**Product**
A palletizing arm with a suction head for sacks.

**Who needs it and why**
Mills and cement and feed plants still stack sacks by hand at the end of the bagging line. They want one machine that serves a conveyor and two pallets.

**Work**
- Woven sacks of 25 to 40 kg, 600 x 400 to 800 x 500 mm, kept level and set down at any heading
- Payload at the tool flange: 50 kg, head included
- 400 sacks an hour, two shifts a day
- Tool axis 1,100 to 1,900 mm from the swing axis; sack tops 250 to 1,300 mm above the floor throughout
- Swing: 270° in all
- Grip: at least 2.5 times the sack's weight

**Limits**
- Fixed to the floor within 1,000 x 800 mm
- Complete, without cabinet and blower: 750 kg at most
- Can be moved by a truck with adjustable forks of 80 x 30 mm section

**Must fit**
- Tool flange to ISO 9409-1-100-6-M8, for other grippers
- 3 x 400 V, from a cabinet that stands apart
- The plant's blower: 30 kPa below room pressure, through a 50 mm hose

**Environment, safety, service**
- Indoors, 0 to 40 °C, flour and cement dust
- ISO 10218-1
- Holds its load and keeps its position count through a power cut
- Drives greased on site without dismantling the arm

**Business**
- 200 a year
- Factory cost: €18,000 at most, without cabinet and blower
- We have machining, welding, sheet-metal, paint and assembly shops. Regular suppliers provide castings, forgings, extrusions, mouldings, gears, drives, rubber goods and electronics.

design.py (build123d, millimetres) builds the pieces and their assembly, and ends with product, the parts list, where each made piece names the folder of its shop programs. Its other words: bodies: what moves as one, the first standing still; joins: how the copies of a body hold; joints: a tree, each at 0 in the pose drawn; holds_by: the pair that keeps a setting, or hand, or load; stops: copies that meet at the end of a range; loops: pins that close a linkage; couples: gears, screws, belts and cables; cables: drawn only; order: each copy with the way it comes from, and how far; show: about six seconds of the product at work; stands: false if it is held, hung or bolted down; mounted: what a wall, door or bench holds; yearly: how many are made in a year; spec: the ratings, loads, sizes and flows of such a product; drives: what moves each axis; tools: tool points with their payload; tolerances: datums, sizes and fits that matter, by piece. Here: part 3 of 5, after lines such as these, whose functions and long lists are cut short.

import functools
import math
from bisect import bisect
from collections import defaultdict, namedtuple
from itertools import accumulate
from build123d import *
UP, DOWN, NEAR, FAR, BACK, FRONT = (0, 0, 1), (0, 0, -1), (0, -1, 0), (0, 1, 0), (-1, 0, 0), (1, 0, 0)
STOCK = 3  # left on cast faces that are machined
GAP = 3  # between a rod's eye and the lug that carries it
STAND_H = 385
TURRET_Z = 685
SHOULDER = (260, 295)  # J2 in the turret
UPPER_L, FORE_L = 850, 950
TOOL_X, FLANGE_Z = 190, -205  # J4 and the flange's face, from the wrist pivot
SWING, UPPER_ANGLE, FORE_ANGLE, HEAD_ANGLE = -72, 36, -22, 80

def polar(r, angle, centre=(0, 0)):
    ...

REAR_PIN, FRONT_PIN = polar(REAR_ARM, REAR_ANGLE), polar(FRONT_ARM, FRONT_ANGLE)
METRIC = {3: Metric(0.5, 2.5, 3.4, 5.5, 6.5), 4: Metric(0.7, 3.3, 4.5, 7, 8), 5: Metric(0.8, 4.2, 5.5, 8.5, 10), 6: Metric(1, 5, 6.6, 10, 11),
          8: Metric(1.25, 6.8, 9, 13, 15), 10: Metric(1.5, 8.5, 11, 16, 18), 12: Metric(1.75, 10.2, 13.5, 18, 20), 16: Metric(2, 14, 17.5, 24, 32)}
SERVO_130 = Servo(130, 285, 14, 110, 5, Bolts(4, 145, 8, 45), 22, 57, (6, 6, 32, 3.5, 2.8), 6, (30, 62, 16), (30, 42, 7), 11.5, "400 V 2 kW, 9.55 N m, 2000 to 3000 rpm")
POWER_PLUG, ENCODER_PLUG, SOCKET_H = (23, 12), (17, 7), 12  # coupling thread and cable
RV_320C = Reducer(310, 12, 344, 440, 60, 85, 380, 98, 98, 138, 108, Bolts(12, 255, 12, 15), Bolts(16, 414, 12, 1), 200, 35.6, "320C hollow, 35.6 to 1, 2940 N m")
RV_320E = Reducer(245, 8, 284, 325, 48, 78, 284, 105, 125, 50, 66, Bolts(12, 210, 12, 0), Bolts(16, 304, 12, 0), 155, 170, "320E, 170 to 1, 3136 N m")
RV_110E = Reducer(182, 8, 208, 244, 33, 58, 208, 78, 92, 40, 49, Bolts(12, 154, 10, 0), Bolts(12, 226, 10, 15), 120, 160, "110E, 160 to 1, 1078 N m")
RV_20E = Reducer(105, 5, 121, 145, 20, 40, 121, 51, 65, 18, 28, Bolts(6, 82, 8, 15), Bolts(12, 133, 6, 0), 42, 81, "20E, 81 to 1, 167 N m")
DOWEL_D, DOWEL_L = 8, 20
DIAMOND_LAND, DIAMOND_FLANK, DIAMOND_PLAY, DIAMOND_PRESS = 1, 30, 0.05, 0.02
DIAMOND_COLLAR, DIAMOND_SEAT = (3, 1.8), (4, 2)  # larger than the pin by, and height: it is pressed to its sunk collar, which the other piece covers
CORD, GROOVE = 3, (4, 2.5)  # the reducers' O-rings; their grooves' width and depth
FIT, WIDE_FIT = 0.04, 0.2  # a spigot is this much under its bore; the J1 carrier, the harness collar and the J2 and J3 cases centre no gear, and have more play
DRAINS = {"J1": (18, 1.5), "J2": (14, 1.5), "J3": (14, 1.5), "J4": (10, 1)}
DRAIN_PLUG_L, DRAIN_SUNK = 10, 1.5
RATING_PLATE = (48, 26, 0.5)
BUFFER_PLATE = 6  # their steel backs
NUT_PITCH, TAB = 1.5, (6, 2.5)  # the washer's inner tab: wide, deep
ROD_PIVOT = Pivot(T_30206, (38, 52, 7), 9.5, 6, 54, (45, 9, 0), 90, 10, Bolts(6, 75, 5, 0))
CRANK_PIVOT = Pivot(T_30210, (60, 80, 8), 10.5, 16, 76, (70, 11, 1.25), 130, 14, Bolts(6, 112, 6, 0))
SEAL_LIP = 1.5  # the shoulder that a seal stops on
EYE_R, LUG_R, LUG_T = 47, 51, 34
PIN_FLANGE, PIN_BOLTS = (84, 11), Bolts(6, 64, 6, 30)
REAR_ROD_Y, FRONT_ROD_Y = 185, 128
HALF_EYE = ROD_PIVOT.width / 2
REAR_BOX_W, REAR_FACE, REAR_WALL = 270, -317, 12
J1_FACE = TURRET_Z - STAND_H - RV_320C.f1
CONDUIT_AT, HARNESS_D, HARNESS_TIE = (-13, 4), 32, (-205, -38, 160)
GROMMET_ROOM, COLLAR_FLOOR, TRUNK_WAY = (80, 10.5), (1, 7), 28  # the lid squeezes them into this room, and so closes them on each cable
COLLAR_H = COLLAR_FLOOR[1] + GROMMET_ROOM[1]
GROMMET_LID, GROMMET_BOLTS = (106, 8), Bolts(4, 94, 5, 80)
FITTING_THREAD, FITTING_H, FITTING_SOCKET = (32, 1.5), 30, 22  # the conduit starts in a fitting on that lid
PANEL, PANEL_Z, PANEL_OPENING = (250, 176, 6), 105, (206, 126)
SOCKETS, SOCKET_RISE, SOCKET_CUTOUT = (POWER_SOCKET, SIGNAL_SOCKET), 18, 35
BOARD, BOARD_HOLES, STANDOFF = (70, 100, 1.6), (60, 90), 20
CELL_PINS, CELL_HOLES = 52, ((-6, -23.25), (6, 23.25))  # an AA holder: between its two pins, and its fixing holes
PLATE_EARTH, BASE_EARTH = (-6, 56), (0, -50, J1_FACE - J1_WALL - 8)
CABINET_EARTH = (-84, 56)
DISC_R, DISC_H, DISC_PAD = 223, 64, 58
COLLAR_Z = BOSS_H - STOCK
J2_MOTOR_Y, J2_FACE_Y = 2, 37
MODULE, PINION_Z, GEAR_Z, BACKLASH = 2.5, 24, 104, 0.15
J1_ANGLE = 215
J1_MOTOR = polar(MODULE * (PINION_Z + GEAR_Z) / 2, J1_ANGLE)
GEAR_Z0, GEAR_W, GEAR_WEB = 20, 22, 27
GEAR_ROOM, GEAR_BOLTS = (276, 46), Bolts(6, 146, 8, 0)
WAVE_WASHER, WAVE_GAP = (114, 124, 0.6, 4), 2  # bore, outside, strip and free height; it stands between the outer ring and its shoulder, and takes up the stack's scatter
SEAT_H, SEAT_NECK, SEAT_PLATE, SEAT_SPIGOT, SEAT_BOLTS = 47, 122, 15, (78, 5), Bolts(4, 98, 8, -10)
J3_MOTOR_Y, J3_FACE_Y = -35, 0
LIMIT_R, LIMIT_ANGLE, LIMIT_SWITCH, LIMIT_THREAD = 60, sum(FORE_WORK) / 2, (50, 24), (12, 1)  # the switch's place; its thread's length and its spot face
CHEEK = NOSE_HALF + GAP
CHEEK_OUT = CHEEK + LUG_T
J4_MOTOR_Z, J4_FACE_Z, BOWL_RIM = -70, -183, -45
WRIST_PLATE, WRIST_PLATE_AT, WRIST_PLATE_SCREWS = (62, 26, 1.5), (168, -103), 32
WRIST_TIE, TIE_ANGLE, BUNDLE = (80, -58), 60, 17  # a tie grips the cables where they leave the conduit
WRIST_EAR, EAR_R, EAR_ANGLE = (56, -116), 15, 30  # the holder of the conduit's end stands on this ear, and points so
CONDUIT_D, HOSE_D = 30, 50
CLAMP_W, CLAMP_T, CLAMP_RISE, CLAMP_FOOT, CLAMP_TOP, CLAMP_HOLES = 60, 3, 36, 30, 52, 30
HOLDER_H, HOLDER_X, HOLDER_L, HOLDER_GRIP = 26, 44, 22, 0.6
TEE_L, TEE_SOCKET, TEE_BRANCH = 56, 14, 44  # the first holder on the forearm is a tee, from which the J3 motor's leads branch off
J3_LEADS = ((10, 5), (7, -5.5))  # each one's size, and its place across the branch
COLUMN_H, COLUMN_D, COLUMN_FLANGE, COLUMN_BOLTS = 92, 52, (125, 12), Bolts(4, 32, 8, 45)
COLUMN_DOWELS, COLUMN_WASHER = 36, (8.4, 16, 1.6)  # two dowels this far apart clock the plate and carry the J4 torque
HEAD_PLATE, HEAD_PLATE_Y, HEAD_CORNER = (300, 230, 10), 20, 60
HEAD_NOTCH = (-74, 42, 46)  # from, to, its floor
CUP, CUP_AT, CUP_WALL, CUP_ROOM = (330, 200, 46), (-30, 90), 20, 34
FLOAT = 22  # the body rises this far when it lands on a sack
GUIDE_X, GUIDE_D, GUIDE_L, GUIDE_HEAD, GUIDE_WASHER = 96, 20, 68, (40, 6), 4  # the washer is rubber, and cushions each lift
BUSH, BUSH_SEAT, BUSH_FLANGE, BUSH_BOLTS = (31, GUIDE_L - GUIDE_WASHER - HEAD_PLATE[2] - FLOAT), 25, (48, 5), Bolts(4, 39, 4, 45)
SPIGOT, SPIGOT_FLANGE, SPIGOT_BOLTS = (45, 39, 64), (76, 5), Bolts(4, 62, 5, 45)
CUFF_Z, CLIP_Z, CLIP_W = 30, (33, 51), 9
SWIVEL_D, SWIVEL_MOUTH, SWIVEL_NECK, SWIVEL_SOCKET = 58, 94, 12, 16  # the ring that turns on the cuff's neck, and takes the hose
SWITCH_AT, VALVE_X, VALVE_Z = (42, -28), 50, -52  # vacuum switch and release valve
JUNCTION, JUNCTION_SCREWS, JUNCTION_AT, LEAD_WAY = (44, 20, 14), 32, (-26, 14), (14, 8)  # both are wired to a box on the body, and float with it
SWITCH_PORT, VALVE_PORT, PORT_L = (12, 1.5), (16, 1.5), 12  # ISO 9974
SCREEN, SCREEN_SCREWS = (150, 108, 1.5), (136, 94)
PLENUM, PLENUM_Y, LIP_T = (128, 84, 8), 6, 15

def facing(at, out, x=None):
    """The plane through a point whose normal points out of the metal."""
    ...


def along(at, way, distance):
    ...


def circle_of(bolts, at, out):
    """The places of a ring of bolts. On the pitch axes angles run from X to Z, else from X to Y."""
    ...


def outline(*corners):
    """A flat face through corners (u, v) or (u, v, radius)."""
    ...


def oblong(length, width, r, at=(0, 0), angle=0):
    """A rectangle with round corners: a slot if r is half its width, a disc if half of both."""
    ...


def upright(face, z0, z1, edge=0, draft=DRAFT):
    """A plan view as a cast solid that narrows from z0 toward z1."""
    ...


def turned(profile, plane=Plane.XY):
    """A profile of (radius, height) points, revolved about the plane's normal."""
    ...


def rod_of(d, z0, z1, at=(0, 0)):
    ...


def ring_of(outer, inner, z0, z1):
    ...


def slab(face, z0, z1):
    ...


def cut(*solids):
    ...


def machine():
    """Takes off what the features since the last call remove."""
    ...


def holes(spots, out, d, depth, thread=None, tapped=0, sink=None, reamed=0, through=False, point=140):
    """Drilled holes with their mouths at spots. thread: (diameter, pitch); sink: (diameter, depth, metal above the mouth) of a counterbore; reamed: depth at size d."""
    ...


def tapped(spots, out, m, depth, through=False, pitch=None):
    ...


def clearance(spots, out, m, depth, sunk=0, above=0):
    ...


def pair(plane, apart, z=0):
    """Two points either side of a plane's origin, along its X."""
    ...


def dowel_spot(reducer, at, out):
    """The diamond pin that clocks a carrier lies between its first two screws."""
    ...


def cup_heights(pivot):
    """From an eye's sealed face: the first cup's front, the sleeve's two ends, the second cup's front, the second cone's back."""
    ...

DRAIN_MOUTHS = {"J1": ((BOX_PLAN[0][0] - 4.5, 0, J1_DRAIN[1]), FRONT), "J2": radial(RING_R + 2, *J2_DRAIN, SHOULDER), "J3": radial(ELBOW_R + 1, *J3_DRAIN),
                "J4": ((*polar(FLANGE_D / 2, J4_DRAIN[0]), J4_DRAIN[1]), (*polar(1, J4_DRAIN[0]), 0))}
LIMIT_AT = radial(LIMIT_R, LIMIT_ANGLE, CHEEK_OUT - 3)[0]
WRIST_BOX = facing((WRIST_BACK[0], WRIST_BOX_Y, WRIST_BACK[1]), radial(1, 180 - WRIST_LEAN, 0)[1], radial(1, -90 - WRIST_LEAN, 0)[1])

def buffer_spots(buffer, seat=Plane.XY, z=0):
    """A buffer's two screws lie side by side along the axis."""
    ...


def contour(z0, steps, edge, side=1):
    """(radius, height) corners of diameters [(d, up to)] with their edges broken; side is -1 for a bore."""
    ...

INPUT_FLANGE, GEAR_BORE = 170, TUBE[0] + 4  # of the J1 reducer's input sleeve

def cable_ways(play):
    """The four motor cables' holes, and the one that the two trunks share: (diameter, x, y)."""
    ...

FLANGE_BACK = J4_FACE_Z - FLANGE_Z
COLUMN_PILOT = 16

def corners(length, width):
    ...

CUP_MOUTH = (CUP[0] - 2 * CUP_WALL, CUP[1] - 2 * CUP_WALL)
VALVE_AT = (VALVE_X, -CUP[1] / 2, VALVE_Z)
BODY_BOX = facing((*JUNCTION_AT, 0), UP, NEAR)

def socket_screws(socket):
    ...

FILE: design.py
def grommet_lid_blank():
    with BuildSketch() as blank:
        Circle(GROMMET_LID[0] / 2)
        for d, x, y in cable_ways(2):
            with Locations((x, y)):
                Circle(d / 2, mode=Mode.SUBTRACT)
    return blank.sketch


def make_grommet_lid():
    thick = GROMMET_LID[1]
    with BuildPart() as lid:
        extrude(grommet_lid_blank(), thick)
        clearance(circle_of(GROMMET_BOLTS, (0, 0, thick), UP), UP, GROMMET_BOLTS.m, thick)
        tapped([(*CONDUIT_AT, thick)], UP, FITTING_THREAD[0], thick, True, FITTING_THREAD[1])
        machine()
    return lid.part


def make_battery_board():
    """. A lithium cell on it, behind the battery lid, keeps the four encoders counting."""
    with BuildPart() as board:
        with BuildSketch():
            Rectangle(*BOARD[:2])
            with Locations(*corners(*BOARD_HOLES)):
                Circle(1.6, mode=Mode.SUBTRACT)
            with Locations(*CELL_HOLES):
                Circle(1.32, mode=Mode.SUBTRACT)
        extrude(amount=BOARD[2])
    return board.part


def make_conduit_bracket():
    """A Z of sheet; its origin lies between the two screws of its foot."""
    t, a, top = CLAMP_T, CLAMP_FOOT / 2, CLAMP_RISE
    side = outline((-a, 0), (a + t, 0, 2 * t), (a + t, top - t, t), (a + CLAMP_TOP, top - t), (a + CLAMP_TOP, top), (a, top, 2 * t), (a, t, t), (-a, t))
    with BuildPart() as bracket:
        extrude(Plane.XZ * side, CLAMP_W / 2, both=True)
        with BuildSketch():
            with Locations((0, -CLAMP_HOLES / 2), (0, CLAMP_HOLES / 2), (HOLDER_X, 0)):
                Circle(METRIC[6].clear / 2)
        extrude(amount=top, mode=Mode.SUBTRACT)
    return bracket.part


GUIDES = [(CUP_AT[0] + way * GUIDE_X, CUP_AT[1]) for way in (-1, 1)]


def head_plate_blank():
    (x0, x1, floor), x, y0, y1 = HEAD_NOTCH, HEAD_PLATE[0] / 2, HEAD_PLATE_Y - HEAD_PLATE[1] / 2, HEAD_PLATE_Y + HEAD_PLATE[1] / 2
    with BuildSketch() as blank:
        add(outline((-x, y0, HEAD_CORNER), (x, y0, 6), (x, y1, 6), (x1, y1, 6), (x1, floor, 12), (x0, floor, 12), (x0, y1, 6), (-x, y1, 6)))
    return blank.sketch


def make_head_plate():
    t = HEAD_PLATE[2]
    with BuildPart() as plate:
        extrude(head_plate_blank(), t)
        clearance(circle_of(COLUMN_BOLTS, (0, 0, t), UP), UP, COLUMN_BOLTS.m, t)
        holes([(0, 0, t)], UP, COLUMN_PILOT, t, reamed=t, through=True)
        holes(pair(Plane.XY, COLUMN_DOWELS, t), UP, DOWEL_D, t, reamed=t, through=True)
        holes([(*p, t) for p in GUIDES], UP, BUSH_SEAT, t, reamed=t, through=True)
        tapped([s for p in GUIDES for s in circle_of(BUSH_BOLTS, (*p, t), UP)], UP, BUSH_BOLTS.m, t, True)
        machine()
    return plate.part


def guide_washer_blank():
    with BuildSketch() as blank:
        Circle(GUIDE_HEAD[0] / 2 - 1)
        Circle(GUIDE_D / 2 + 0.25, mode=Mode.SUBTRACT)
    return blank.sketch


def make_guide_washer():
    with BuildPart() as washer:
        extrude(guide_washer_blank(), GUIDE_WASHER)
    return washer.part


def rating_plate_blank():
    with BuildSketch() as blank:
        RectangleRounded(*RATING_PLATE[:2], 2)
    return blank.sketch


def make_rating_plate():
    with BuildPart() as plate:
        extrude(rating_plate_blank(), RATING_PLATE[2])
    return plate.part


def wrist_plate_blank():
    with BuildSketch() as blank:
        SlotOverall(*WRIST_PLATE[:2])
        with GridLocations(WRIST_PLATE_SCREWS, 0, 2, 1):
            Circle(METRIC[4].clear / 2, mode=Mode.SUBTRACT)
    return blank.sketch


def make_wrist_plate():
    with BuildPart() as plate:
        extrude(wrist_plate_blank(), WRIST_PLATE[2])
    return plate.part


def screen_blank():
    with BuildSketch() as blank:
        RectangleRounded(*SCREEN[:2], 6)
        with GridLocations(7, 0, 17, 1):
            SlotOverall(PLENUM[1] - 6, 4, rotation=90, mode=Mode.SUBTRACT)
        with Locations(*corners(*SCREEN_SCREWS)):
            Circle(METRIC[4].clear / 2, mode=Mode.SUBTRACT)
    return blank.sketch


def make_screen():
    """. It keeps the sack out of the hose."""
    with BuildPart() as screen:
        extrude(screen_blank(), SCREEN[2])
    return screen.part


def lip_blank():
    with BuildSketch() as blank:
        SlotOverall(*CUP[:2])
        SlotOverall(*CUP_MOUTH, mode=Mode.SUBTRACT)
    return blank.sketch


def make_suction_lip():
    with BuildPart() as lip:
        extrude(lip_blank(), LIP_T)
    return lip.part


# ================================================================ Standard parts

ON_BASE = (Align.CENTER, Align.CENTER, Align.MIN)


def spin(*profile, mode=Mode.ADD):
    """Revolves (radius, height) corners about Z, into the part that is being built."""
    revolve(Plane.XZ * outline(*profile), Axis.Z, mode=mode)


def hexagon(across, z0, z1, mode=Mode.ADD):
    extrude(Pos(0, 0, z0) * outline(*[polar(across / math.sqrt(3), a) for a in range(0, 360, 60)]), z1 - z0, dir=UP, mode=mode)


def make_screw(m, length):
    """ISO 4762"""
    r, head = m / 2, METRIC[m].head / 2
    with BuildPart() as screw:
        spin((0, -length), (r - 0.6, -length), (r, 0.6 - length), (r, 0), (head, 0), (head, 0.9 * m), (head - 0.1 * m, m), (0, m))
        hexagon({3: 2.5, 4: 3, 5: 4, 6: 5, 8: 6, 10: 8, 12: 10, 16: 14}[m], 0.45 * m, m, Mode.SUBTRACT)
    return screw.part


def make_countersunk_screw():
    """ISO 10642 M4 x 12"""
    with BuildPart() as screw:
        spin((0, -12), (1.6, -12), (2, -11.6), (2, -2.48), (4.48, 0), (0, 0))
        hexagon(2.5, -1.8, 0, Mode.SUBTRACT)
    return screw.part


def make_pin(d, z0, z1, edge):
    """A dowel or a threaded rod"""
    with BuildPart() as pin:
        spin(*contour(z0, [(d, z1)], edge), (0, z1), (0, z0))
    return pin.part


def make_diamond_pin(d, long, edge):
    """A locating pin: its shank is pressed in up to the collar, its head is relieved but for a land toward +Y and one toward -Y."""
    slope = math.tan(math.radians(DIAMOND_FLANK))
    tip = (d - DIAMOND_PLAY + DIAMOND_LAND / slope) / 2
    shank = long / 2 - DIAMOND_SEAT[1]
    collar = shank + DIAMOND_COLLAR[1]
    with BuildPart() as pin:
        spin(*contour(0, [(d + DIAMOND_PRESS, shank), (d - DIAMOND_PLAY, long)], edge), (0, long), (0, 0))
        spin(*contour(shank, [(d + DIAMOND_COLLAR[0], collar)], 0.2), (0, collar), (0, shank))
        with BuildSketch(Plane.XY.offset(collar)):
            Circle(d)
            add(outline((tip * slope, 0), (0, tip), (-tip * slope, 0), (0, -tip)), mode=Mode.SUBTRACT)
        extrude(amount=long - collar, mode=Mode.SUBTRACT)
    return pin.part


def make_set_screw():
    """ISO 4026 M6 x 8"""
    with BuildPart() as screw:
        add(make_pin(6, -8, 0, 0.6))
        hexagon(3, -3.5, 0, Mode.SUBTRACT)
    return screw.part


def make_washer(bore, outside, thick):
    with BuildPart() as washer:
        add(ring_of(outside, bore, 0, thick))
    return washer.part


def make_nut():
    """ISO 4032 M16"""
    with BuildPart() as nut:
        spin((8, 0), (12, 0), (14, 1.2), (14, 13.6), (12, 14.8), (8, 14.8))
        hexagon(24, 0, 15, Mode.INTERSECT)
    return nut.part


def make_thin_nut():
    """ISO 4035 M12 x 1"""
    with BuildPart() as nut:
        spin((6, 0), (9, 0), (10.5, 1.1), (10.5, 4.9), (9, 6), (6, 6))
        hexagon(18, 0, 6, Mode.INTERSECT)
    return nut.part


def make_wave_washer():
    """Four waves; it is drawn 0.2 into ring and shoulder, and its middle plane is z = 0."""
    bore, outside, strip, _ = WAVE_WASHER
    swing = (WAVE_GAP + 0.4 - strip) / 2
    rims = [Edge.make_spline([Vector(*polar(d / 2, a), swing * math.cos(math.radians(4 * a)) - strip / 2) for a in range(0, 360, 15)], periodic=True, parameters=list(range(25))) for d in (bore, outside)]
    with BuildPart() as washer:
        add(Solid.extrude(Face.make_surface_from_curves(*rims), (0, 0, strip)))
    return washer.part


def make_o_ring(bore, cord):
    with BuildPart() as ring:
        Torus((bore + cord) / 2, cord / 2)
    return ring.part


def make_key(motor):
    """DIN 6885 A; it lies along X."""
    wide, high, long = motor.key[:3]
    with BuildPart() as key:
        with BuildSketch():
            SlotOverall(long, wide)
        extrude(amount=high)
    return key.part


def make_shaft_seal(d, od, w):
    """DIN 3760 A; its air side lies on z = 0, and its lip is drawn a little into the shaft."""
    r, h = d / 2 - 0.1, (od - d) / 2 + 0.1
    case = [(0.93, 0), (1, 0.1), (1, 0.9), (0.93, 1), (0.76, 1), (0.72, 0.95), (0.72, 0.28)]
    lip = [(0.3, 0.28), (0.25, 0.42), (0.3, 0.56), (0.4, 0.6), (0.4, 0.88), (0.3, 0.95), (0.23, 0.95), (0, 0.72), (0.205, 0.28), (0.22, 0)]
    with BuildPart() as seal:
        spin(*[(r + a * h, b * w) for a, b in case], *[(r + a * w, b * w) for a, b in lip])
    return seal.part


def make_taper_cup(b):
    """Its thick end lies on z = 0."""
    slope = math.tan(math.radians(b.angle))
    with BuildPart() as cup:
        spin((0.04 - b.apex * slope, 0), (b.od / 2, 0, 1), (b.od / 2, b.cup), (0.04 + (b.cup - b.apex) * slope, b.cup))
    return cup.part


def make_taper_cone(b):
    """Inner ring, rollers and cage."""
    half = math.radians(b.angle - b.lean)
    slope, long, low, high = math.tan(math.radians(b.lean) - half), 0.68 * b.cone, b.width - 0.87 * b.cone, b.width - 0.19 * b.cone
    r0, r1 = ((z - b.apex) * slope + 0.05 for z in (low, high))
    cage, flare = (b.bore + b.od) / 4 + 0.2 * b.roller, 0.41 * b.cone * math.tan(math.radians(b.lean))
    with BuildPart() as cone:
        with Locations((0, 0, (low + high) / 2)):
            Cone(cage - flare, cage + flare, 0.82 * b.cone)
            Cone(cage - flare - 0.12 * b.roller, cage + flare - 0.12 * b.roller, 0.82 * b.cone, mode=Mode.SUBTRACT)
        with Locations(*[Rot(0, 0, 360 * k / b.n) * Pos(0, 0, b.apex) * Rot(0, b.lean, 0) * Pos(0, 0, b.reach) for k in range(b.n)]):
            Cone((b.reach - long / 2) * math.tan(half), (b.reach + long / 2) * math.tan(half), long)
        spin((b.bore / 2, b.width - b.cone), (r0 + 0.12 * b.roller, b.width - b.cone), (r0 + 0.12 * b.roller, low), (r0, low), (r1, high), (r1 + 0.35 * b.roller, high),
             (r1 + 0.35 * b.roller, b.width), (b.bore / 2, b.width, 1))
    return cone.part


def make_ball_ring(bore, od, wide, outer):
    """One ring of a thin-section ball bearing; the outer one is drawn with its row of balls."""
    pitch, ball = (bore + od) / 4, (od - bore) / 4
    r0, r1 = (pitch + 0.3 * ball, od / 2) if outer else (bore / 2, pitch - 0.3 * ball)
    with BuildPart() as ring:
        spin((r0, 0, 0.5), (r1, 0, 0.5), (r1, wide, 0.5), (r0, wide, 0.5))
        with Locations((0, 0, wide / 2)):
            Torus(pitch, ball / 2 + 0.03 * (not outer), mode=Mode.ADD if outer else Mode.SUBTRACT)
    return ring.part


def make_ball_bearing(bore, od, wide):
    """A bearing inside a bought unit: both rings and the row of balls as one."""
    pitch, ball = (bore + od) / 4, min(0.3 * (od - bore), 0.7 * wide)
    with BuildPart() as bearing:
        add([ring_of(od, 2 * pitch + 0.6 * ball, 0, wide), ring_of(2 * pitch - 0.6 * ball, bore + 0.06, 0, wide)])
        with Locations((0, 0, wide / 2)):
            Torus(pitch, ball / 2)
    return bearing.part


def make_lock_nut(pivot):
    """DIN 981, with four slots."""
    (d, thick, _), bore = pivot.nut, pivot.bearing.bore
    with BuildPart() as nut:
        spin((bore / 2, 0), (d / 2 - 3.5, 0), (d / 2, 2), (d / 2, thick), (bore / 2, thick))
        with PolarLocations(d / 2, 4):
            Box(5, 6, thick, align=ON_BASE, mode=Mode.SUBTRACT)
    return nut.part


def make_tab_washer():
    """DIN 5406 MB10; one tab lies in the shaft's slot, the outer ones are drawn flat."""
    (d, _, t), r, (wide, deep) = CRANK_PIVOT.nut, CRANK_PIVOT.bearing.bore / 2, TAB
    with BuildPart() as washer:
        with BuildSketch():
            Circle(d / 2 - 4.5)
            with PolarLocations(d / 2 - 2, 13):
                Rectangle(7, wide - 0.4)
            Circle(r + 0.1, mode=Mode.SUBTRACT)
            with Locations((r, 0)):
                Rectangle(2 * deep - 0.6, wide - 0.1)
        extrude(amount=t)
    return washer.part


def make_grease_nipple():
    """DIN 71412 A M6"""
    with BuildPart() as nipple:
        spin((1.2, -5.5), (2.4, -5.5), (3, -4.9), (3, 3), (2.45, 4.4), (2.45, 5.8), (3.25, 6.8), (3.25, 7.9), (1.6, 10.5), (0, 10.5), (0, 3), (1.2, 3))
        hexagon(7, 0, 3)
    return nipple.part


def make_standoff():
    """Its stud points up."""
    with BuildPart() as standoff:
        hexagon(5.5, 0, STANDOFF)
        Cylinder(1.5, STANDOFF + 5, align=ON_BASE)
        Cylinder(1.5, 8, align=ON_BASE, mode=Mode.SUBTRACT)
    return standoff.part


def make_drain_plug(m):
    """DIN 906; its taper is not drawn"""
    with BuildPart() as plug:
        add(make_pin(m, -DRAIN_PLUG_L, 0, 0.8))
        hexagon({10: 5, 14: 7, 18: 8}[m], -5, 0, Mode.SUBTRACT)
    return plug.part


def make_buffer(buffer):
    """A polyurethane block; its two screws bear on the steel back."""
    with BuildPart() as block:
        with BuildSketch(Plane.XY.offset(BUFFER_PLATE)):
            RectangleRounded(buffer.wide, buffer.high, 5)
            with Locations(*buffer_spots(buffer)):
                Circle(METRIC[buffer.m].sink / 2, mode=Mode.SUBTRACT)
        extrude(amount=buffer.long - BUFFER_PLATE)
        fillet(block.faces().sort_by(Axis.Z)[-1].outer_wire().edges(), 3)
    return block.part


def make_buffer_back(buffer):
    with BuildPart() as back:
        with BuildSketch():
            RectangleRounded(buffer.wide, buffer.high, 5)
            with Locations(*buffer_spots(buffer)):
                Circle(METRIC[buffer.m].clear / 2, mode=Mode.SUBTRACT)
        extrude(amount=BUFFER_PLATE)
    return back.part


def make_nylon_nut():
    """ISO 7040 M6"""
    with BuildPart() as nut:
        spin((3, 0), (5, 0), (5.8, 0.6), (5.8, 4.6), (5, 5.2), (4.7, 5.2), (4.7, 6.2), (4, 7), (3, 7))
        hexagon(10, 0, 7, Mode.INTERSECT)
    return nut.part


TERMINAL_T, TERMINAL_END, LOCK_WASHER = 0.8, (11.3, 0, 2), 1.2


def make_ring_terminal():
    """M5, 2.5 mm2; its wire leaves along X."""
    reach, _, r = TERMINAL_END
    with BuildPart() as terminal:
        with BuildSketch():
            Circle(4.75)
            Rectangle(7.1, 3.4, align=(Align.MIN, Align.CENTER))
            Circle(2.65, mode=Mode.SUBTRACT)
        extrude(amount=TERMINAL_T)
        add(facing((0, 0, r), FRONT) * ring_of(2 * r, 2 * (r - TERMINAL_T), 6.5, reach))
    return terminal.part


CABLE_TIE_W = 7.6  # strap width
CABLE_TIE_T = 1.6  # strap thickness
CABLE_TIE_HEAD_L = 11.8  # head length, along the strap
CABLE_TIE_HEAD_W = 12.8  # width over all, across the head or its screw eye
CABLE_TIE_HEAD_H = 7.6  # head height, outward from the bundle
CABLE_TIE_HOLE = 6.4  # screw hole in the eye
CABLE_TIE_EYE_T = 2.2  # thickness of the eye


def tie_loop(bundle):
    """From a tie's screw to its bundle's axis."""
    return bundle / 2 + CABLE_TIE_HEAD_H + CABLE_TIE_HOLE, 0, (bundle + CABLE_TIE_T + CABLE_TIE_HEAD_L) / 2


def make_cable_tie(bundle):
    r = bundle / 2
    with BuildPart() as tie:
        with Locations((-r - CABLE_TIE_T / 2, 0, -r - CABLE_TIE_HEAD_H / 2)):
            Box(CABLE_TIE_HEAD_L, CABLE_TIE_HEAD_W, CABLE_TIE_HEAD_H)
            fillet(tie.edges().filter_by(Axis.Z), CABLE_TIE_HEAD_L / 5)
            fillet(tie.faces().sort_by(Axis.Z)[0].edges(), CABLE_TIE_T / 3)
            Box(CABLE_TIE_T * 2, CABLE_TIE_W + 0.6, CABLE_TIE_HEAD_H, mode=Mode.SUBTRACT)  # the slot for the tail
            Box(CABLE_TIE_T, CABLE_TIE_W, CABLE_TIE_HEAD_H)  # the tail, cut flush
        with BuildSketch(Plane.XZ):  # the strap leaves the head sideways and comes back down into it
            Circle(r + CABLE_TIE_T)
            with Locations((-(r + CABLE_TIE_T) / 2, -(r + CABLE_TIE_T) / 2)):
                Rectangle(r + CABLE_TIE_T, r + CABLE_TIE_T)
            Circle(r, mode=Mode.SUBTRACT)
            with Locations((-r / 2, -r / 2)):
                Rectangle(r, r, mode=Mode.SUBTRACT)
        extrude(amount=CABLE_TIE_W / 2, both=True)
        if CABLE_TIE_HOLE:  # the screw eye below the head, its back flush with the head's side, so that the tail runs along the wall
            with BuildSketch(Plane((-r - CABLE_TIE_T / 2 - CABLE_TIE_HEAD_L / 2, 0, -r - CABLE_TIE_HEAD_H - CABLE_TIE_HOLE), (0, 1, 0), (1, 0, 0))):
                Circle(CABLE_TIE_HOLE)
                with Locations((0, CABLE_TIE_HOLE / 2 + 0.5)):
                    Rectangle(1.4 * CABLE_TIE_HOLE, CABLE_TIE_HOLE + 1)
                Circle(CABLE_TIE_HOLE / 2, mode=Mode.SUBTRACT)
            extrude(amount=CABLE_TIE_EYE_T)
    return tie.part


LEAD_D = 5
LEAD_PLUG = (12, LEAD_D)  # M12, A-coded


def make_junction_box():
    """A moulded box with one M12 socket on top and two leads out of its +X end."""
    long, wide, high = JUNCTION
    with BuildPart() as box:
        with BuildSketch():
            RectangleRounded(long, wide, 2)
            with GridLocations(JUNCTION_SCREWS, 0, 2, 1):
                Circle(METRIC[4].clear / 2, mode=Mode.SUBTRACT)
        extrude(amount=high)
        Cylinder(LEAD_PLUG[0] / 2, high + SOCKET_H, align=ON_BASE)
    return box.part


# ================================================================ Servo motors. The flange's face is z = 0, the shaft points along Z, the sockets along X

def cap_height(motor):
    return round(0.06 * motor.frame + 4)


def socket_spots(motor):
    """The power socket and the encoder socket."""
    return [(motor.frame / 2, way * 0.15 * motor.frame, -share * motor.length) for way, share in ((1, 0.72), (-1, 0.87))]


def bearing_heights(motor):
    return -3 - motor.bearing[2], -0.7 * motor.length


def shaft_seal_height(motor):
    """The motor closes a gear room. Its shaft seal stands on a shoulder in the front shield, flush with the spigot, with the lip toward the grease"""
    return motor.spigot_h - motor.seal[2]


def make_motor_case(motor):
    a, (journal, od, wide), room, head = motor.frame, motor.bearing, 0.42 * motor.frame, METRIC[motor.bolts.m].head
    (front, rear), end = bearing_heights(motor), cap_height(motor) - motor.length
    with BuildPart() as case:
        with BuildSketch():
            Rectangle(a, a)
            Rectangle(motor.bolts.pcd - 4, motor.bolts.pcd - 4, rotation=45, mode=Mode.INTERSECT)
            with PolarLocations(motor.bolts.pcd / 2, 4, 45):
                Circle(head / 2 + 1.5, mode=Mode.SUBTRACT)  # the driver's way to the flange screws
        extrude(amount=end)
        with BuildSketch():
            RectangleRounded(a, a, 0.09 * a)
            with PolarLocations(motor.bolts.pcd / 2, 4, 45):
                Circle(METRIC[motor.bolts.m].clear / 2, mode=Mode.SUBTRACT)
        extrude(amount=-motor.flange)
        spin((0, 0), (motor.spigot / 2, 0), (motor.spigot / 2, motor.spigot_h - 0.5), (motor.spigot / 2 - 0.5, motor.spigot_h), (0, motor.spigot_h))
        spin((0, motor.spigot_h), (journal / 2 + 0.3, motor.spigot_h), (journal / 2 + 0.3, front + wide), (od / 2, front + wide), (od / 2, front), (room, front), (room, rear + wide), (od / 2, rear + wide),
             (od / 2, rear), (journal / 2 + 2, rear), (journal / 2 + 2, rear - 3), (room, rear - 3), (room, end), (0, end), mode=Mode.SUBTRACT)
        cut(ring_of(motor.spigot + 6.6, motor.spigot + 2.4, -1.15, 0),  # for the O-ring
            rod_of(motor.seal[1], shaft_seal_height(motor), motor.spigot_h),  # for the shaft seal
            *[ring_of(2 * a, a + 2, z, z + 0.8) for z in (-motor.flange - 0.06 * motor.length, -0.64 * motor.length, -0.8 * motor.length)])  # seams of shields, frame and brake cover
        add([facing(spot, FRONT) * rod_of(plug[0], -1, SOCKET_H) for spot, plug in zip(socket_spots(motor), (POWER_PLUG, ENCODER_PLUG))])
    return case.part


def make_motor_stator(motor):
    """Laminations with their end windings."""
    a, z0, z1, turns = motor.frame, -0.55 * motor.length, -0.17 * motor.length, 0.055 * motor.length
    with BuildPart() as stator:
        spin((0.25 * a + 0.8, z0), (0.28 * a, z0), (0.28 * a, z0 - turns, 3), (0.39 * a, z0 - turns, 3), (0.39 * a, z0), (0.42 * a, z0),
             (0.42 * a, z1), (0.39 * a, z1), (0.39 * a, z1 + turns, 3), (0.28 * a, z1 + turns, 3), (0.28 * a, z1), (0.25 * a + 0.8, z1))
    return stator.part


def key_height(motor):
    return motor.shaft_l - 4 - motor.key[2] / 2


def make_motor_rotor(motor):
    a, long, (journal, _, wide), (front, rear) = motor.frame, motor.length, motor.bearing, bearing_heights(motor)
    steps = [(9, -0.84 * long), (journal, rear + wide), (journal + 6, -0.55 * long), (0.5 * a, -0.17 * long), (journal + 6, front), (journal, motor.spigot_h + 1), (motor.shaft, motor.shaft_l)]
    with BuildPart() as rotor:
        spin((0, -0.92 * long), *contour(-0.92 * long, steps, 0.5), (motor.end_m / 2, motor.shaft_l), (motor.end_m / 2, motor.shaft_l - 22), (0, motor.shaft_l - 22))
        cut(facing((motor.shaft / 2 - motor.key[3], 0, key_height(motor)), FRONT, UP) * slab(oblong(motor.key[2], motor.key[0], motor.key[0] / 2), 0, 8))
    return rotor.part


def make_motor_brake(motor):
    """Spring-applied: flange, friction disc, armature and coil."""
    top, r, bore, h = bearing_heights(motor)[1] - 3, 0.37 * motor.frame, motor.bearing[0] / 2 + 0.5, 0.13 * motor.length - 2
    with BuildPart() as brake:
        spin((bore, top), (r, top), (r, top - 0.15 * h), (r - 5, top - 0.15 * h), (r - 5, top - 0.3 * h), (r, top - 0.3 * h), (r, top - h, 2), (bore, top - h))
    return brake.part


def make_motor_encoder(motor):
    top, bottom, r = -0.83 * motor.length - 1, -0.93 * motor.length, 0.24 * motor.frame
    with BuildPart() as encoder:
        spin((r - 3, top), (r + 4, top), (r + 4, top - 3), (r, top - 3), (r, bottom, 1.5), (0, bottom), (0, bottom + 1.5), (4.6, bottom + 1.5), (4.6, top - 4), (r - 3, top - 4))
    return encoder.part


def make_motor_cap(motor):
    """The elbow motor's is eight-sided, with four sunk screws."""
    sided = motor is SERVO_130
    r, end, rim = (0.5 if sided else 0.46) * motor.frame, -motor.length, cap_height(motor) - motor.length
    with BuildPart() as cap:
        spin((0, end), (r - 1, end, 5), (r, rim), (0.42 * motor.frame - 1, rim), (0.42 * motor.frame - 1, end + 3), (0, end + 3))
        if sided:
            with BuildSketch(Plane.XY.offset(end)):
                RegularPolygon(r - 2, 8, rotation=22.5)
            extrude(amount=rim - end, mode=Mode.INTERSECT)
            with BuildSketch(Plane.XY.offset(end)):
                with PolarLocations(r - 13, 4, 45):
                    Circle(4.2)
                    Circle(3.5, mode=Mode.SUBTRACT)
                    RegularPolygon(1.7, 6)
            extrude(amount=1.5, mode=Mode.SUBTRACT)
    return cap.part


NAMEPLATES = {150: (54, 40, 200), 130: (72, 50, 232), 80: (108, 40, 131)}  # long, wide, its middle from the flange's face


def make_nameplate(motor):
    with BuildPart() as plate:
        with BuildSketch():
            RectangleRounded(*NAMEPLATES[motor.frame][:2], 2)
        extrude(amount=0.5)
    return plate.part


def plug_outlet(plug):
    """Where the cable leaves an angled plug."""
    return 1.5 * plug[0], 0, SOCKET_H + 0.75 * plug[0]


def make_plug(plug):
    """A keyed, angled plug with its coupling nut; its cable leaves along X."""
    (thread, core), (reach, _, high) = plug, plug_outlet(plug)
    r = thread / 2
    with BuildPart() as body:
        spin((r, 1), (r + 2, 1), (r + 2, SOCKET_H + 2), (r - 1, SOCKET_H + 2), (r - 1, high + r, 4), (0, high + r), (0, SOCKET_H), (r, SOCKET_H))
        add(turned([(0, 0), (r - 2, 0), (r - 2, reach - 10), (r - 1, reach - 10), (r - 1, reach - 3), (core / 2 + 1, reach), (0, reach)], facing((0, 0, high), FRONT)))
    return body.part


# ================================================================ Cycloidal reducers. The carrier's face is z = 0. Their teeth are drawn clear of each other

Inside = namedtuple("Inside", "race seat bore wide flange hold rear_race post pinion")
ECCENTRIC, LOBES = 1, 39


def inside(rv):
    """Main bearings' bore and seat, pin ring's bore, bearings' width; the heights of output flange, hold flange and rear bearing; posts; the input's teeth."""
    wide, hold = 0.375 * (rv.front - rv.carrier), min(rv.rear, rv.height - 18)
    return Inside(rv.carrier - 0.9 * wide, rv.carrier + 1.1 * wide, rv.carrier + 0.4 * wide, wide, rv.nose + 1.6 * wide, hold, hold - 1.3 * wide,
                  min(0.8 * rv.cranks, 1.6 * rv.cranks - 0.8 * rv.bore - 8), rv.bore - 8 if rv is RV_320C else max(17, rv.bore / 2 + 2))


def pilot_ring_height(rv):
    return (rv.f1 + rv.rear) / 2


def make_reducer_case(rv):
    i, groove = inside(rv), pilot_ring_height(rv) - GROOVE[0] / 2
    with BuildPart() as case:
        spin(*contour(rv.nose, [(rv.front, rv.f0), (rv.flange, rv.f1), (rv.pilot, rv.rear)], 1), (i.seat / 2, rv.rear), (i.seat / 2, i.rear_race), (i.bore / 2, i.rear_race),
             (i.bore / 2, i.flange), (i.seat / 2, i.flange), (i.seat / 2, rv.nose))
        with Locations((0, 0, i.flange + 1)):
            with PolarLocations(i.bore / 2, LOBES + 1):
                Cylinder(0.22 * i.wide, i.rear_race - i.flange - 2, align=ON_BASE)  # the ring of pins
        with PolarLocations(rv.outer.pcd / 2, rv.outer.n, rv.outer.start):
            with Locations((0, 0, rv.f0)):
                Cylinder(METRIC[rv.outer.m].clear / 2 - 0.2, rv.f1 - rv.f0, align=ON_BASE, mode=Mode.SUBTRACT)
        cut(ring_of(rv.pilot + 1, rv.pilot - 2 * GROOVE[1], groove, groove + GROOVE[0]))
    return case.part


def carrier_threads(rv):
    deep = inside(rv).flange - 2
    return [{"male": False, "d": rv.inner.m, "pitch": METRIC[rv.inner.m].pitch, "from": [x, y, 0], "to": [x, y, deep]} for x, y, _ in circle_of(rv.inner, (0, 0, 0), UP)]


def make_reducer_carrier(rv):
    i, (x, y, _) = inside(rv), dowel_spot(rv, (0, 0, 0), UP)[0]
    with BuildPart() as carrier:
        spin(*contour(0, [(rv.carrier, i.flange - i.wide), (i.race, i.flange)], 0.5), (rv.bore / 2, i.flange), (rv.bore / 2, 0))
        spin(*contour(i.rear_race, [(i.race, i.rear_race + i.wide), (rv.carrier, i.hold)], 0), (rv.bore / 2, i.hold), (rv.bore / 2, i.rear_race))
        with Locations((0, 0, i.flange)):
            with PolarLocations(rv.cranks, 3, 60):
                Cylinder(i.post / 2, i.rear_race - i.flange, align=ON_BASE)
        cut(*[rod_of(0.45 * i.post, 0.6 * i.flange, i.hold, polar(rv.cranks, a)) for a in (0, 120, 240)],
            *[rod_of(t["d"], 0, t["to"][2], t["to"][:2]) for t in carrier_threads(rv)], *[rod_of(DOWEL_D, 0, DOWEL_L / 2 + 1, (x, way * y)) for way in (-1, 1)],
            ring_of(rv.face_ring + CORD + GROOVE[0], rv.face_ring + CORD - GROOVE[0], 0, GROOVE[1]))
    return carrier.part


def disc_height(rv):
    return (inside(rv).rear_race - inside(rv).flange - 3) / 2


def make_reducer_disc(rv):
    """The second disc is the first turned over."""
    i = inside(rv)
    tip = i.bore / 2 - 0.22 * i.wide - ECCENTRIC - 0.3
    with BuildPart() as lobed:
        with BuildSketch():
            with BuildLine():
                for k in range(LOBES):
                    ThreePointArc(*[polar(tip - 0.3 * i.wide * (j != 1), (k + j / 2 - 0.5) * 360 / LOBES, (0, ECCENTRIC)) for j in range(3)])
            make_face()
            Circle(rv.bore / 2 + 1, mode=Mode.SUBTRACT)
            with PolarLocations(rv.cranks, 3, 60):
                Circle(i.post / 2 + 2 * ECCENTRIC, mode=Mode.SUBTRACT)
            with Locations(*[polar(rv.cranks, a, (0, ECCENTRIC)) for a in (0, 120, 240)]):
                Circle(0.36 * i.post, mode=Mode.SUBTRACT)
        extrude(amount=disc_height(rv))
    return lobed.part


def make_reducer_crank(rv):
    """A shaft with two eccentrics and its spur gear."""
    i, h = inside(rv), disc_height(rv)
    with BuildPart() as crank:
        add([rod_of(0.45 * i.post, 0.6 * i.flange, rv.height - 1), rod_of(2 * rv.cranks - i.pinion - 1, i.hold + 3, rv.height - 3),
             *[rod_of(0.72 * i.post, z, z + h, (0, way * ECCENTRIC)) for way, z in ((1, i.flange + 1), (-1, i.flange + 2 + h))]])
    return crank.part


def make_main_bearing(rv):
    return make_ball_bearing(inside(rv).race, inside(rv).seat, inside(rv).wide)


def make_reducer_seal(rv):
    i = inside(rv)
    with BuildPart() as seal:
        spin((rv.carrier / 2 - 0.4, 0.35 * i.wide), (rv.carrier / 2 + 1, 0), (i.seat / 2, 0), (i.seat / 2, 0.5 * i.wide), (rv.carrier / 2 + 0.6, 0.5 * i.wide))
    return seal.part


def make_input_gear(rv, motor, teeth):
    """It sits on the motor's shaft, and heights count from the motor's face; teeth: where its pinion begins."""
    pinion, floor, end = inside(rv).pinion, motor.shaft_l + 1, teeth + rv.height - inside(rv).hold - 4
    with BuildPart() as gear:
        spin(*contour(motor.spigot_h + 1, [(motor.shaft + 14, floor + 5), (pinion - 2, teeth), (pinion, end)], 0.5),
             *contour(motor.spigot_h + 1, [(motor.shaft, floor), (METRIC[motor.end_m].clear, floor + 5), (METRIC[motor.end_m].head + 1, end)], 0.5, -1)[::-1])
        with BuildSketch():
            Rectangle(motor.shaft / 2 + motor.key[4], motor.key[0], align=(Align.MIN, Align.CENTER))
        extrude(amount=floor, mode=Mode.SUBTRACT)
    return gear.part


def sleeve_threads():
    top = RV_320C.f1 + GEAR_WEB
    return [{"male": False, "d": GEAR_BOLTS.m, "pitch": METRIC[GEAR_BOLTS.m].pitch, "from": [x, y, top], "to": [x, y, RV_320C.height + 1]} for x, y, _ in circle_of(GEAR_BOLTS, (0, 0, 0), UP)]


def make_input_sleeve():
    """The hollow reducer's input: journal, teeth, and the flange for the centre gear."""
    rv, i, top = RV_320C, inside(RV_320C), RV_320C.f1 + GEAR_WEB
    with BuildPart() as sleeve:
        spin(*contour(i.rear_race, [(rv.bore - 0.08, i.hold), (i.pinion, rv.height + 1), (INPUT_FLANGE - FIT, top)], 0.5), (GEAR_BORE / 2, top), (GEAR_BORE / 2, i.rear_race))
        cut(*[rod_of(t["d"], t["to"][2], top, t["to"][:2]) for t in sleeve_threads()])
    return sleeve.part


# ================================================================ Electrical and air fittings

HOUSING, HOUSING_FOOT, HOOD_H, GLAND_H = (43, 29), 5, 58, 24


def make_connector_housing(socket):
    """A bulkhead housing with its insert and its two levers."""
    (wide, high), long = HOUSING, socket.long
    with BuildPart() as housing:
        with BuildSketch():
            RectangleRounded(wide, long + 21, 4)
            with Locations(*socket_screws(socket)):
                Circle(METRIC[4].clear / 2, mode=Mode.SUBTRACT)
        extrude(amount=HOUSING_FOOT)
        add([slab(oblong(wide, long, 6), 0, high), slab(oblong(SOCKET_CUTOUT - 2, long - 13, 2), -16, 0),
             *[slab(oblong(3, 14, 0, (i * (wide + 3) / 2, j * (long / 2 - 16))), 10, high + 16) for i in (-1, 1) for j in (-1, 1)]])
    return housing.part


def make_connector_hood(socket):
    (wide, high), long = HOUSING, socket.long
    with BuildPart() as hood:
        add([slab(oblong(wide, long, 6), high, high + 20), upright(oblong(wide - 1, long - 1, 6), high + 20, high + HOOD_H, 3, 3)])
        hexagon(32, high + HOOD_H - 1, high + HOOD_H + 7)
        spin((0, high + HOOD_H), (15, high + HOOD_H), (15, high + HOOD_H + GLAND_H, 5), (0, high + HOOD_H + GLAND_H))
    return hood.part


def holder_body(long):
    """The block of a holder or tee, with the insert for its one screw and the seam of its snap-on top; the conduit passes along X."""
    r = CONDUIT_D / 2
    extrude(Plane.YZ * outline((-r - 7, 0), (r + 7, 0), (r + 7, HOLDER_H + r + 6, 12), (-r - 7, HOLDER_H + r + 6, 12)), long / 2, both=True)
    cut(rod_of(6, 0, 9), *[slab(oblong(long, 1, 0, (0, way * (r + 7))), HOLDER_H - 0.4, HOLDER_H + 0.4) for way in (-1, 1)])


def make_conduit_holder():
    """Its bore is ribbed, and locks in the conduit's corrugations; the ribs are drawn as a tight bore"""
    with BuildPart() as holder:
        holder_body(HOLDER_L)
        cut(facing((0, 0, HOLDER_H), FRONT) * rod_of(CONDUIT_D - HOLDER_GRIP, -HOLDER_L, HOLDER_L))
    return holder.part


def make_conduit_tee():
    """A length of conduit locks in each end, and a gland on its -Y side grips two leads."""
    run, branch, r = facing((0, 0, HOLDER_H), FRONT), facing((0, 0, HOLDER_H), NEAR), CONDUIT_D / 2
    with BuildPart() as tee:
        holder_body(TEE_L)
        add([branch * slab(outline(*[polar(r + 3, a) for a in range(0, 360, 60)]), r + 7, r + 13), turned([(0, r), (r, r), (r, TEE_BRANCH, 4), (0, TEE_BRANCH)], branch)])
        cut(run * rod_of(CONDUIT_D - 4, -TEE_L, TEE_L), *[run * rod_of(CONDUIT_D - HOLDER_GRIP, z, z + TEE_SOCKET) for z in (-TEE_L / 2, TEE_L / 2 - TEE_SOCKET)],
            *[branch * rod_of(d - HOLDER_GRIP, 0, TEE_BRANCH, (aside, 0)) for d, aside in J3_LEADS])
    return tee.part


def make_conduit_fitting():
    """A straight fitting, in which the conduit's end locks."""
    r, bore, socket, deep = FITTING_THREAD[0] / 2, TRUNK_WAY / 2 - 0.5, (CONDUIT_D - HOLDER_GRIP) / 2, GROMMET_LID[1] - 0.5
    with BuildPart() as fitting:
        hexagon(38, 0, 7)
        spin((0, -deep), (r - 0.8, -deep), (r, 0.8 - deep), (r, 0), (r + 2.5, 0), (r + 2.5, FITTING_H, 1.5), (0, FITTING_H))
        spin((0, -deep), (bore, -deep), (bore, FITTING_H - FITTING_SOCKET), (socket, FITTING_H - FITTING_SOCKET), (socket, FITTING_H), (0, FITTING_H), mode=Mode.SUBTRACT)
    return fitting.part


def make_limit_switch():
    """A threaded barrel with an M12 socket on its end; its sensing face is z = 0."""
    long, r = LIMIT_SWITCH[0], LIMIT_THREAD[0] / 2
    with BuildPart() as switch:
        spin((0, 0), (r - 0.6, 0), (r, 0.6), (r, long - 3), (r - 1, long - 3), (r - 1, long), (LEAD_PLUG[0] / 2, long), (LEAD_PLUG[0] / 2, long + SOCKET_H), (0, long + SOCKET_H))
    return switch.part

def make_elbow():
    """A push-in elbow, M6 for 6 mm tube, which comes in along X."""
    with BuildPart() as elbow:
        spin((0, -5), (2.4, -5), (3, -4.4), (3, 0), (4.5, 0), (4.5, 4), (6.4, 4), (6.4, 19.4, 5), (0, 19.4))
        hexagon(10, 0, 4)
        add(turned([(0, 0), (6, 0), (6, 18.5), (4, 18.5), (4, 19.6), (5, 19.6), (5, 21), (0, 21)], facing((0, 0, 13), FRONT)))
    return elbow.part


def make_port_unit(d, length, port):
    """A round switch or valve that screws into a port, with an M12 socket on its end."""
    r, socket = port[0] / 2, LEAD_PLUG[0] / 2
    with BuildPart() as unit:
        spin((r - 3, -PORT_L), (r - 0.8, -PORT_L), (r, 0.8 - PORT_L), (r, 8), (d / 2, 8), (d / 2, length - SOCKET_H, 2), (socket, length - SOCKET_H), (socket, length), (0, length), (0, 0), (r - 3, 0))
        hexagon(port[0] + 6, 0, 8)
    return unit.part


SWITCH, VALVE = (24, 62, SWITCH_PORT), (26, 50, VALVE_PORT)


def make_hose_cuff():
    """The swivel cuff's fixed part: a sleeve for the spigot, and a neck with a bead. Heights count from the suction body's top."""
    (d, bore, end), r, top = SPIGOT, HOSE_D / 2, SPIGOT[2] + SWIVEL_NECK
    with BuildPart() as cuff:
        spin((d / 2, CUFF_Z), (r + 0.5, CUFF_Z), (r + 0.5, end + 2), (d / 2, end + 2), (d / 2, top - 5), (r, top - 5), (r, top - 3), (d / 2, top), (bore / 2, top), (bore / 2, end), (d / 2, end))
    return cuff.part


def make_hose_swivel():
    """Its turning part: it runs on the neck behind the bead, and the hose's spiral screws into it."""
    (d, bore, end), outside, mouth, r, top, play = SPIGOT, SWIVEL_D, SWIVEL_MOUTH, HOSE_D / 2, SPIGOT[2] + SWIVEL_NECK, 0.1
    with BuildPart() as swivel:
        spin((d / 2 + play, end + 2 + play), (outside / 2, end + 2 + play, 1), (outside / 2, mouth, 2), (r, mouth), (r, mouth - SWIVEL_SOCKET), (bore / 2, mouth - SWIVEL_SOCKET),
             (bore / 2, top + play), (r + play, top + play), (r + play, top - 5 - play), (d / 2 + play, top - 5 - play))
    return swivel.part


def make_hose_clip():
    """A worm-drive clip"""
    r = HOSE_D / 2 + 0.5
    with BuildPart() as clip:
        add([ring_of(2 * r + 1.6, 2 * r, 0, CLIP_W), facing((r + 5, 0, CLIP_W / 2), FAR) * rod_of(CLIP_W - 0.4, -10, 14), slab(oblong(4, 12, 0, (r + 2.4, 0)), 1, CLIP_W - 1)])
    return clip.part


# ================================================================ Where everything goes, in the order in which it is fitted

def pitched(frame, at, angle, y=0):
    """A frame at a point (x, z) of another, raised by an angle."""
    return frame * Pos(at[0], y, at[1]) * Rot(0, -angle, 0)


WORLD, BASE = Location(), Pos(0, 0, STAND_H)
TURRET = Pos(0, 0, TURRET_Z) * Rot(0, 0, SWING)
J2 = pitched(TURRET, SHOULDER, 0)
UPPER = pitched(J2, (0, 0), UPPER_ANGLE)
CRANK = pitched(UPPER, (UPPER_L, 0), -UPPER_ANGLE)
FORE = pitched(CRANK, (0, 0), FORE_ANGLE)
WRIST = pitched(FORE, (FORE_L, 0), -FORE_ANGLE)
HEAD = WRIST * Pos(TOOL_X, 0, FLANGE_Z) * Rot(0, 0, HEAD_ANGLE)
BODY = HEAD * Pos(*CUP_AT, -COLUMN_H - HEAD_PLATE[2] - FLOAT)
REAR_ROD, FRONT_ROD = pitched(J2, REAR_PIN, UPPER_ANGLE, REAR_ROD_Y), pitched(CRANK, FRONT_PIN, FORE_ANGLE, FRONT_ROD_Y)
FLIP = Rot(180, 0, 0)


def on(frame, at, out=UP, x=None):
    return frame * facing(at, out, x).location


def point(frame, at=(0, 0, 0)):
    return [round(v, 3) for v in (frame * Pos(*at)).position]


def direction(frame, way=UP):
    return [round(v, 6) for v in ((frame * Pos(*way)).position - frame.position).normalized()]


J1_UNIT = (on(BASE, (0, 0, J1_FACE)), on(TURRET, (0, 0, -RV_320C.f1)))  # carrier, case
J2_UNIT = (on(J2, (0, J2_FACE_Y, 0), FAR), on(UPPER, (0, J2_FACE_Y, 0), FAR))
J3_UNIT = (on(FORE, (0, J3_FACE_Y, 0), FAR), on(UPPER, (UPPER_L, J3_FACE_Y, 0), FAR))
J4_UNIT = (on(HEAD, (0, 0, FLANGE_BACK)), on(WRIST, (TOOL_X, 0, J4_FACE_Z)))
SEAT = TURRET * Pos(*J1_MOTOR, DISC_PAD)
MOTORS = {"J1": on(SEAT, (0, 0, SEAT_H), DOWN), "J2": on(J2, (0, J2_MOTOR_Y, 0), FAR, DOWN), "J3": on(FORE, (0, J3_MOTOR_Y, 0), FAR, DOWN), "J4": on(WRIST, (TOOL_X, 0, J4_MOTOR_Z), DOWN, NEAR)}
TEETH = {"J2": J2_FACE_Y - J2_MOTOR_Y + inside(RV_320E).hold + 2, "J3": J3_FACE_Y - J3_MOTOR_Y + inside(RV_110E).hold + 2, "J4": J4_MOTOR_Z - J4_FACE_Z - RV_20E.height + 2}
MESH = (0.5 - (J1_ANGLE * (GEAR_Z + PINION_Z) / 360 - PINION_Z / 2) % 1) * 360 / PINION_Z  # turns the pinion's teeth into the gear's gaps
PANEL_AT = on(BASE, (REAR_FACE, 0, PANEL_Z), BACK)
BOARD_AT = PANEL_AT * Pos(0, 0, -STANDOFF - BOARD[2]) * Rot(0, 0, 180)
EARTHS = on(PANEL_AT, (*PLATE_EARTH, 0), DOWN, BACK), on(BASE, BASE_EARTH, DOWN, BACK), on(PANEL_AT, (*CABINET_EARTH, PANEL[2]), UP, FAR)
HARNESS_TIE_AT = on(BASE, HARNESS_TIE, DOWN, FAR)
BOXES = {"wrist": WRIST * WRIST_BOX.location, "suction body": BODY * BODY_BOX.location}
BOX_PLUGS = {body: box * Pos(0, 0, JUNCTION[2]) for body, box in BOXES.items()}
SWITCH_PLUG, VALVE_PLUG = on(BODY, (*SWITCH_AT, SWITCH[1] - SOCKET_H), UP, BACK), on(BODY, along(VALVE_AT, NEAR, VALVE[1] - SOCKET_H), NEAR, UP)
TIE_AT = on(WRIST, (WRIST_TIE[0], 2 - CHEEK_OUT, WRIST_TIE[1]), NEAR) * Rot(0, 0, TIE_ANGLE - 90)
EAR_AT = on(WRIST, (WRIST_EAR[0], 2 - CHEEK_OUT - STOCK, WRIST_EAR[1]), NEAR) * Rot(0, 0, EAR_ANGLE)
LIMIT_FACE = on(WRIST, (LIMIT_AT[0], CHEEK + 2, LIMIT_AT[2]), FAR, DOWN)
LIMIT_PLUG = LIMIT_FACE * Pos(0, 0, LIMIT_SWITCH[0])
FITTING_Z = COLLAR_Z + COLLAR_H + GROMMET_LID[1]

PLACES, BODIES, JOINS = defaultdict(list), defaultdict(list, frame=[]), []


def fit(body, name, *places):
    """Lists copies of a piece on a body, and gives their names."""
    copies = [f"{name}-{len(PLACES[name]) + k + 1}" for k in range(len(places))]
    PLACES[name] += places
    BODIES[body] += copies
    return copies


def step(copies, frame, way, travel, **words):
    return {"put": copies, "from": direction(frame, way), "travel": travel, **words}


def put(body, name, *places, way=UP, travel=40, **words):
    """Copies that come in from `way`, which is counted in their own frame."""
    return step(fit(body, name, *places), places[0], way, travel, **words)


def first(body, name, place):
    return {"put": fit(body, name, place)}


def group(name, steps, frame, way, travel):
    """What is built on the bench, and then brought to its place."""
    return [{"group": name, "steps": steps}, step([f"@{name}"], frame, way, travel)]


def screws(body, m, length, frame, spots, out, kind="Screw"):
    """Socket screws whose heads bear at spots."""
    return put(body, f"{kind} M{m}x{length}", *[on(frame, s, out) for s in spots], travel=length + 2 * m)


def bolt_ring(body, bolts, length, frame, at, out, kind="Screw"):
    return screws(body, bolts.m, length, frame, circle_of(bolts, at, out), out, kind)


def dowels(body, host, frame, spots, out, name="Dowel", long=DOWEL_L, x=None):
    pins = put(body, name, *[on(frame, along(s, out, -long / 2), out, x) for s in spots], travel=long)
    JOINS.extend([pin, f"{host}-1", "press"] for pin in pins["put"])
    return pins


def diamond_pin(body, host, frame, spot, out, partner=(0, 0, 0), name="Diamond pin", long=DOWEL_L):
    """It is pressed in with its lands across the line to its partner: a pilot's axis, or a round dowel."""
    toward = Vector(out).cross(Vector(partner) - Vector(spot)).cross(Vector(out))
    return dowels(body, host, frame, [spot], out, name, long, tuple(toward.normalized()))


def o_ring(body, bore, cord, place, **words):
    return put(body, f"O-ring {bore:g}x{cord:g}", place, travel=30, **words)


def pressed(a, b):
    JOINS.append([a, b, "press"])


def buffers(body, buffer, frame, seats):
    """Each comes with its block bonded to its back."""
    steps = []
    for at in (frame * seat.location for seat in seats):
        unit = [*fit(body, f"{buffer.name} back", at), *fit(body, buffer.name, at)]
        JOINS.append([*unit, "glue"])
        steps += [step(unit, at, UP, 20), screws(body, buffer.m, buffer.screw, at, buffer_spots(buffer, z=BUFFER_PLATE), UP)]
    return steps


def drain_plug(body, axis, frame):
    at, out = DRAIN_MOUTHS[axis]
    return put(body, f"Drain plug M{DRAINS[axis][0]}", on(frame, along(at, out, -DRAIN_SUNK), out), travel=16)


def rating_plate(body, host, place):
    plate = put(body, "Rating plate", place, travel=10)
    JOINS.append([*plate["put"], f"{host}-1", "glue"])
    return plate


def junction_box(body):
    at = BOXES[body]
    return [put(body, "Junction box", at, travel=20), screws(body, 4, 20, at, pair(Plane.XY, JUNCTION_SCREWS, JUNCTION[2]), UP), put(body, "Lead plug", BOX_PLUGS[body], travel=16)]


def earth_screw(at):
    return [put("frame", "Ring terminal", at, travel=10), put("frame", "Lock washer", at * Pos(0, 0, TERMINAL_T), travel=10), screws("frame", 5, 8, at, [(0, 0, TERMINAL_T + LOCK_WASHER)], UP)]


def reducer(axis, rv, unit, carrier_body, case_body):
    """The copies of one reducer, which come as a unit."""
    (carrier, case), i, name = unit, inside(rv), f"{axis} reducer"
    return [*fit(case_body, f"{name} case", case), *fit(carrier_body, f"{name} carrier", carrier), *fit(case_body, f"{name} seal", case * Pos(0, 0, rv.nose)),
            *fit(case_body, f"{name} main bearing", *[case * Pos(0, 0, z) for z in (i.flange - i.wide, i.rear_race)]),
            *fit(carrier_body, f"{name} disc", carrier * Pos(0, 0, i.flange + 1), carrier * Pos(0, 0, i.rear_race - 1) * FLIP),
            *fit(carrier_body, f"{name} crank", *[carrier * Pos(*polar(rv.cranks, a)) for a in (0, 120, 240)])]


def pilot_ring(body, rv, unit):
    return o_ring(body, rv.pilot - 2 * GROOVE[1], CORD, unit[1] * Pos(0, 0, pilot_ring_height(rv)), in_place="opened")


def face_ring(body, rv, unit):
    """Grease keeps it in the carrier's groove until the faces close."""
    return o_ring(body, rv.face_ring, CORD, unit[0] * Pos(0, 0, GROOVE[1] / 2), way=DOWN)


def case_screws(body, rv, unit, length):
    return bolt_ring(body, rv.outer, length, unit[1], (0, 0, rv.f0), DOWN)


def drive(axis, motor, body, gear, label, length):
    """A servo with its key and gear, its four screws and its two plugs. label: the side of its nameplate."""
    at, rotor, name, (wide, high, long, deep, _) = MOTORS[axis], f"{axis} rotor", f"Servo {motor.frame}", motor.key
    shaft = at * Rot(0, 0, MESH if axis == "J1" else 0)
    unit = [*fit(body, f"{name} case", at), *fit(rotor, f"{name} rotor", shaft), *fit(body, f"{name} bearing", *[at * Pos(0, 0, z) for z in bearing_heights(motor)]),
            *[copy for part in ("stator", "brake", "encoder", "cap") for copy in fit(body, f"{name} {part}", at)], *fit(body, f"{name} seal", at * Pos(0, 0, shaft_seal_height(motor))),
            *fit(body, f"{name} nameplate", on(at, (0, label * motor.frame / 2, -NAMEPLATES[motor.frame][2]), (0, label, 0), UP))]
    steps = [{"put": unit}, o_ring(body, motor.spigot + 3, 1.5, at * Pos(0, 0, -0.575)),
             put(rotor, f"Key {wide}x{high}x{long}", on(shaft, (motor.shaft / 2 - deep, 0, key_height(motor)), FRONT, UP), travel=10), put(rotor, gear, shaft, travel=motor.shaft_l)]
    if axis == "J1":
        steps.append(put(rotor, "End washer", at * Pos(0, 0, motor.shaft_l + 1)))
    steps.append(screws(rotor, motor.end_m, 25 if motor.end_m > 6 else 20, at, [(0, 0, motor.shaft_l + 6)], UP))
    return [*group(f"{axis} motor", steps, at, DOWN, 200 if axis != "J4" else 100), bolt_ring(body, motor.bolts, length, at, (0, 0, -motor.flange), DOWN),
            *[put(body, plug, on(at, spot, FRONT, UP), travel=16) for plug, spot in zip(("Power plug", "Encoder plug"), socket_spots(motor))]]


def bearing(b, place, housing, pin, way):
    """housing, pin: the bodies that carry its cup and its cone."""
    return step([*fit(housing, f"{b.name} cup", place), *fit(pin, f"{b.name} cone", place)], place, way, 70)


def lip_seal(size, place, body, host, travel):
    seal = put(body, "Lip seal {}x{}x{}".format(*size), place, travel=travel)
    pressed(*seal["put"], host)
    return seal


def bearing_pair(pivot, eye, housing, pin, host, kind):
    """Seal, bearings, sleeve and spacer of an eye; `eye` lies on its sealed face, and they come in from its Z. Grease keeps the spacer in line until the pin is through."""
    b, (_, back, second, _, _) = pivot.bearing, cup_heights(pivot)
    return [lip_seal(pivot.seal, eye * Pos(0, 0, SEAL_LIP), housing, host, pivot.width + 5), bearing(b, eye * Pos(0, 0, back) * FLIP, housing, pin, DOWN),
            put(housing, f"{kind} sleeve", eye * Pos(0, 0, back), travel=50), put(pin, f"{kind} spacer", eye * Pos(0, 0, pivot.first + b.cone), travel=55),
            bearing(b, eye * Pos(0, 0, second), housing, pin, UP)]


def cap_screws(pivot, face, body, length):
    return bolt_ring(body, pivot.bolts, length, face, (0, 0, pivot.cap_h - pivot.bolts.m - 0.5), UP, "Painted screw")


def capped(face, body):
    return [put(body, "Bearing cap", face, travel=20), cap_screws(ROD_PIVOT, face, body, 14)]


def rod(body, name, frame, length, ends):
    """A rod with its bearings goes between its lugs; then each pin slides through by hand, and is screwed on and locked. ends: the cap's side and the pin's body."""
    eyes = [(on(frame, along((x, 0, 0), out, -HALF_EYE), out), on(level, (0, 0, 0), out).orientation, pin) for x, (out, pin, level) in zip((0, length), ends)]
    steps = group(body, [first(body, name, frame), *[s for eye, _, pin in eyes for s in bearing_pair(ROD_PIVOT, eye, body, pin, f"{name}-1", "Rod")]], frame, UP, 150)
    for eye, level, pin in eyes:
        at = Location(eye.position, level)
        steps += [put(pin, "Rod pin", at, way=DOWN, travel=110), bolt_ring(pin, PIN_BOLTS, 16, at, (0, 0, 6.5 - GAP - LUG_T - PIN_FLANGE[1]), DOWN, "Painted screw"),
                  put(pin, "Lock nut M30", at * Pos(0, 0, cup_heights(ROD_PIVOT)[4]), travel=20), *capped(eye * Pos(0, 0, ROD_PIVOT.width), body)]
    return steps


def clamp(body, name, pad, turn, holder="Conduit holder"):
    """A conduit bracket with its holder, on a pad."""
    top = pad * Pos(HOLDER_X, 0, CLAMP_RISE)
    steps = [first(body, "Conduit bracket", pad), put(body, holder, top * Rot(0, 0, turn)), screws(body, 6, 10, top, [(0, 0, -CLAMP_T)], DOWN)]
    return [*group(name, steps, pad, UP, 30), screws(body, 6, 12, pad, [(0, way * CLAMP_HOLES / 2, CLAMP_T) for way in (-1, 1)], UP)]
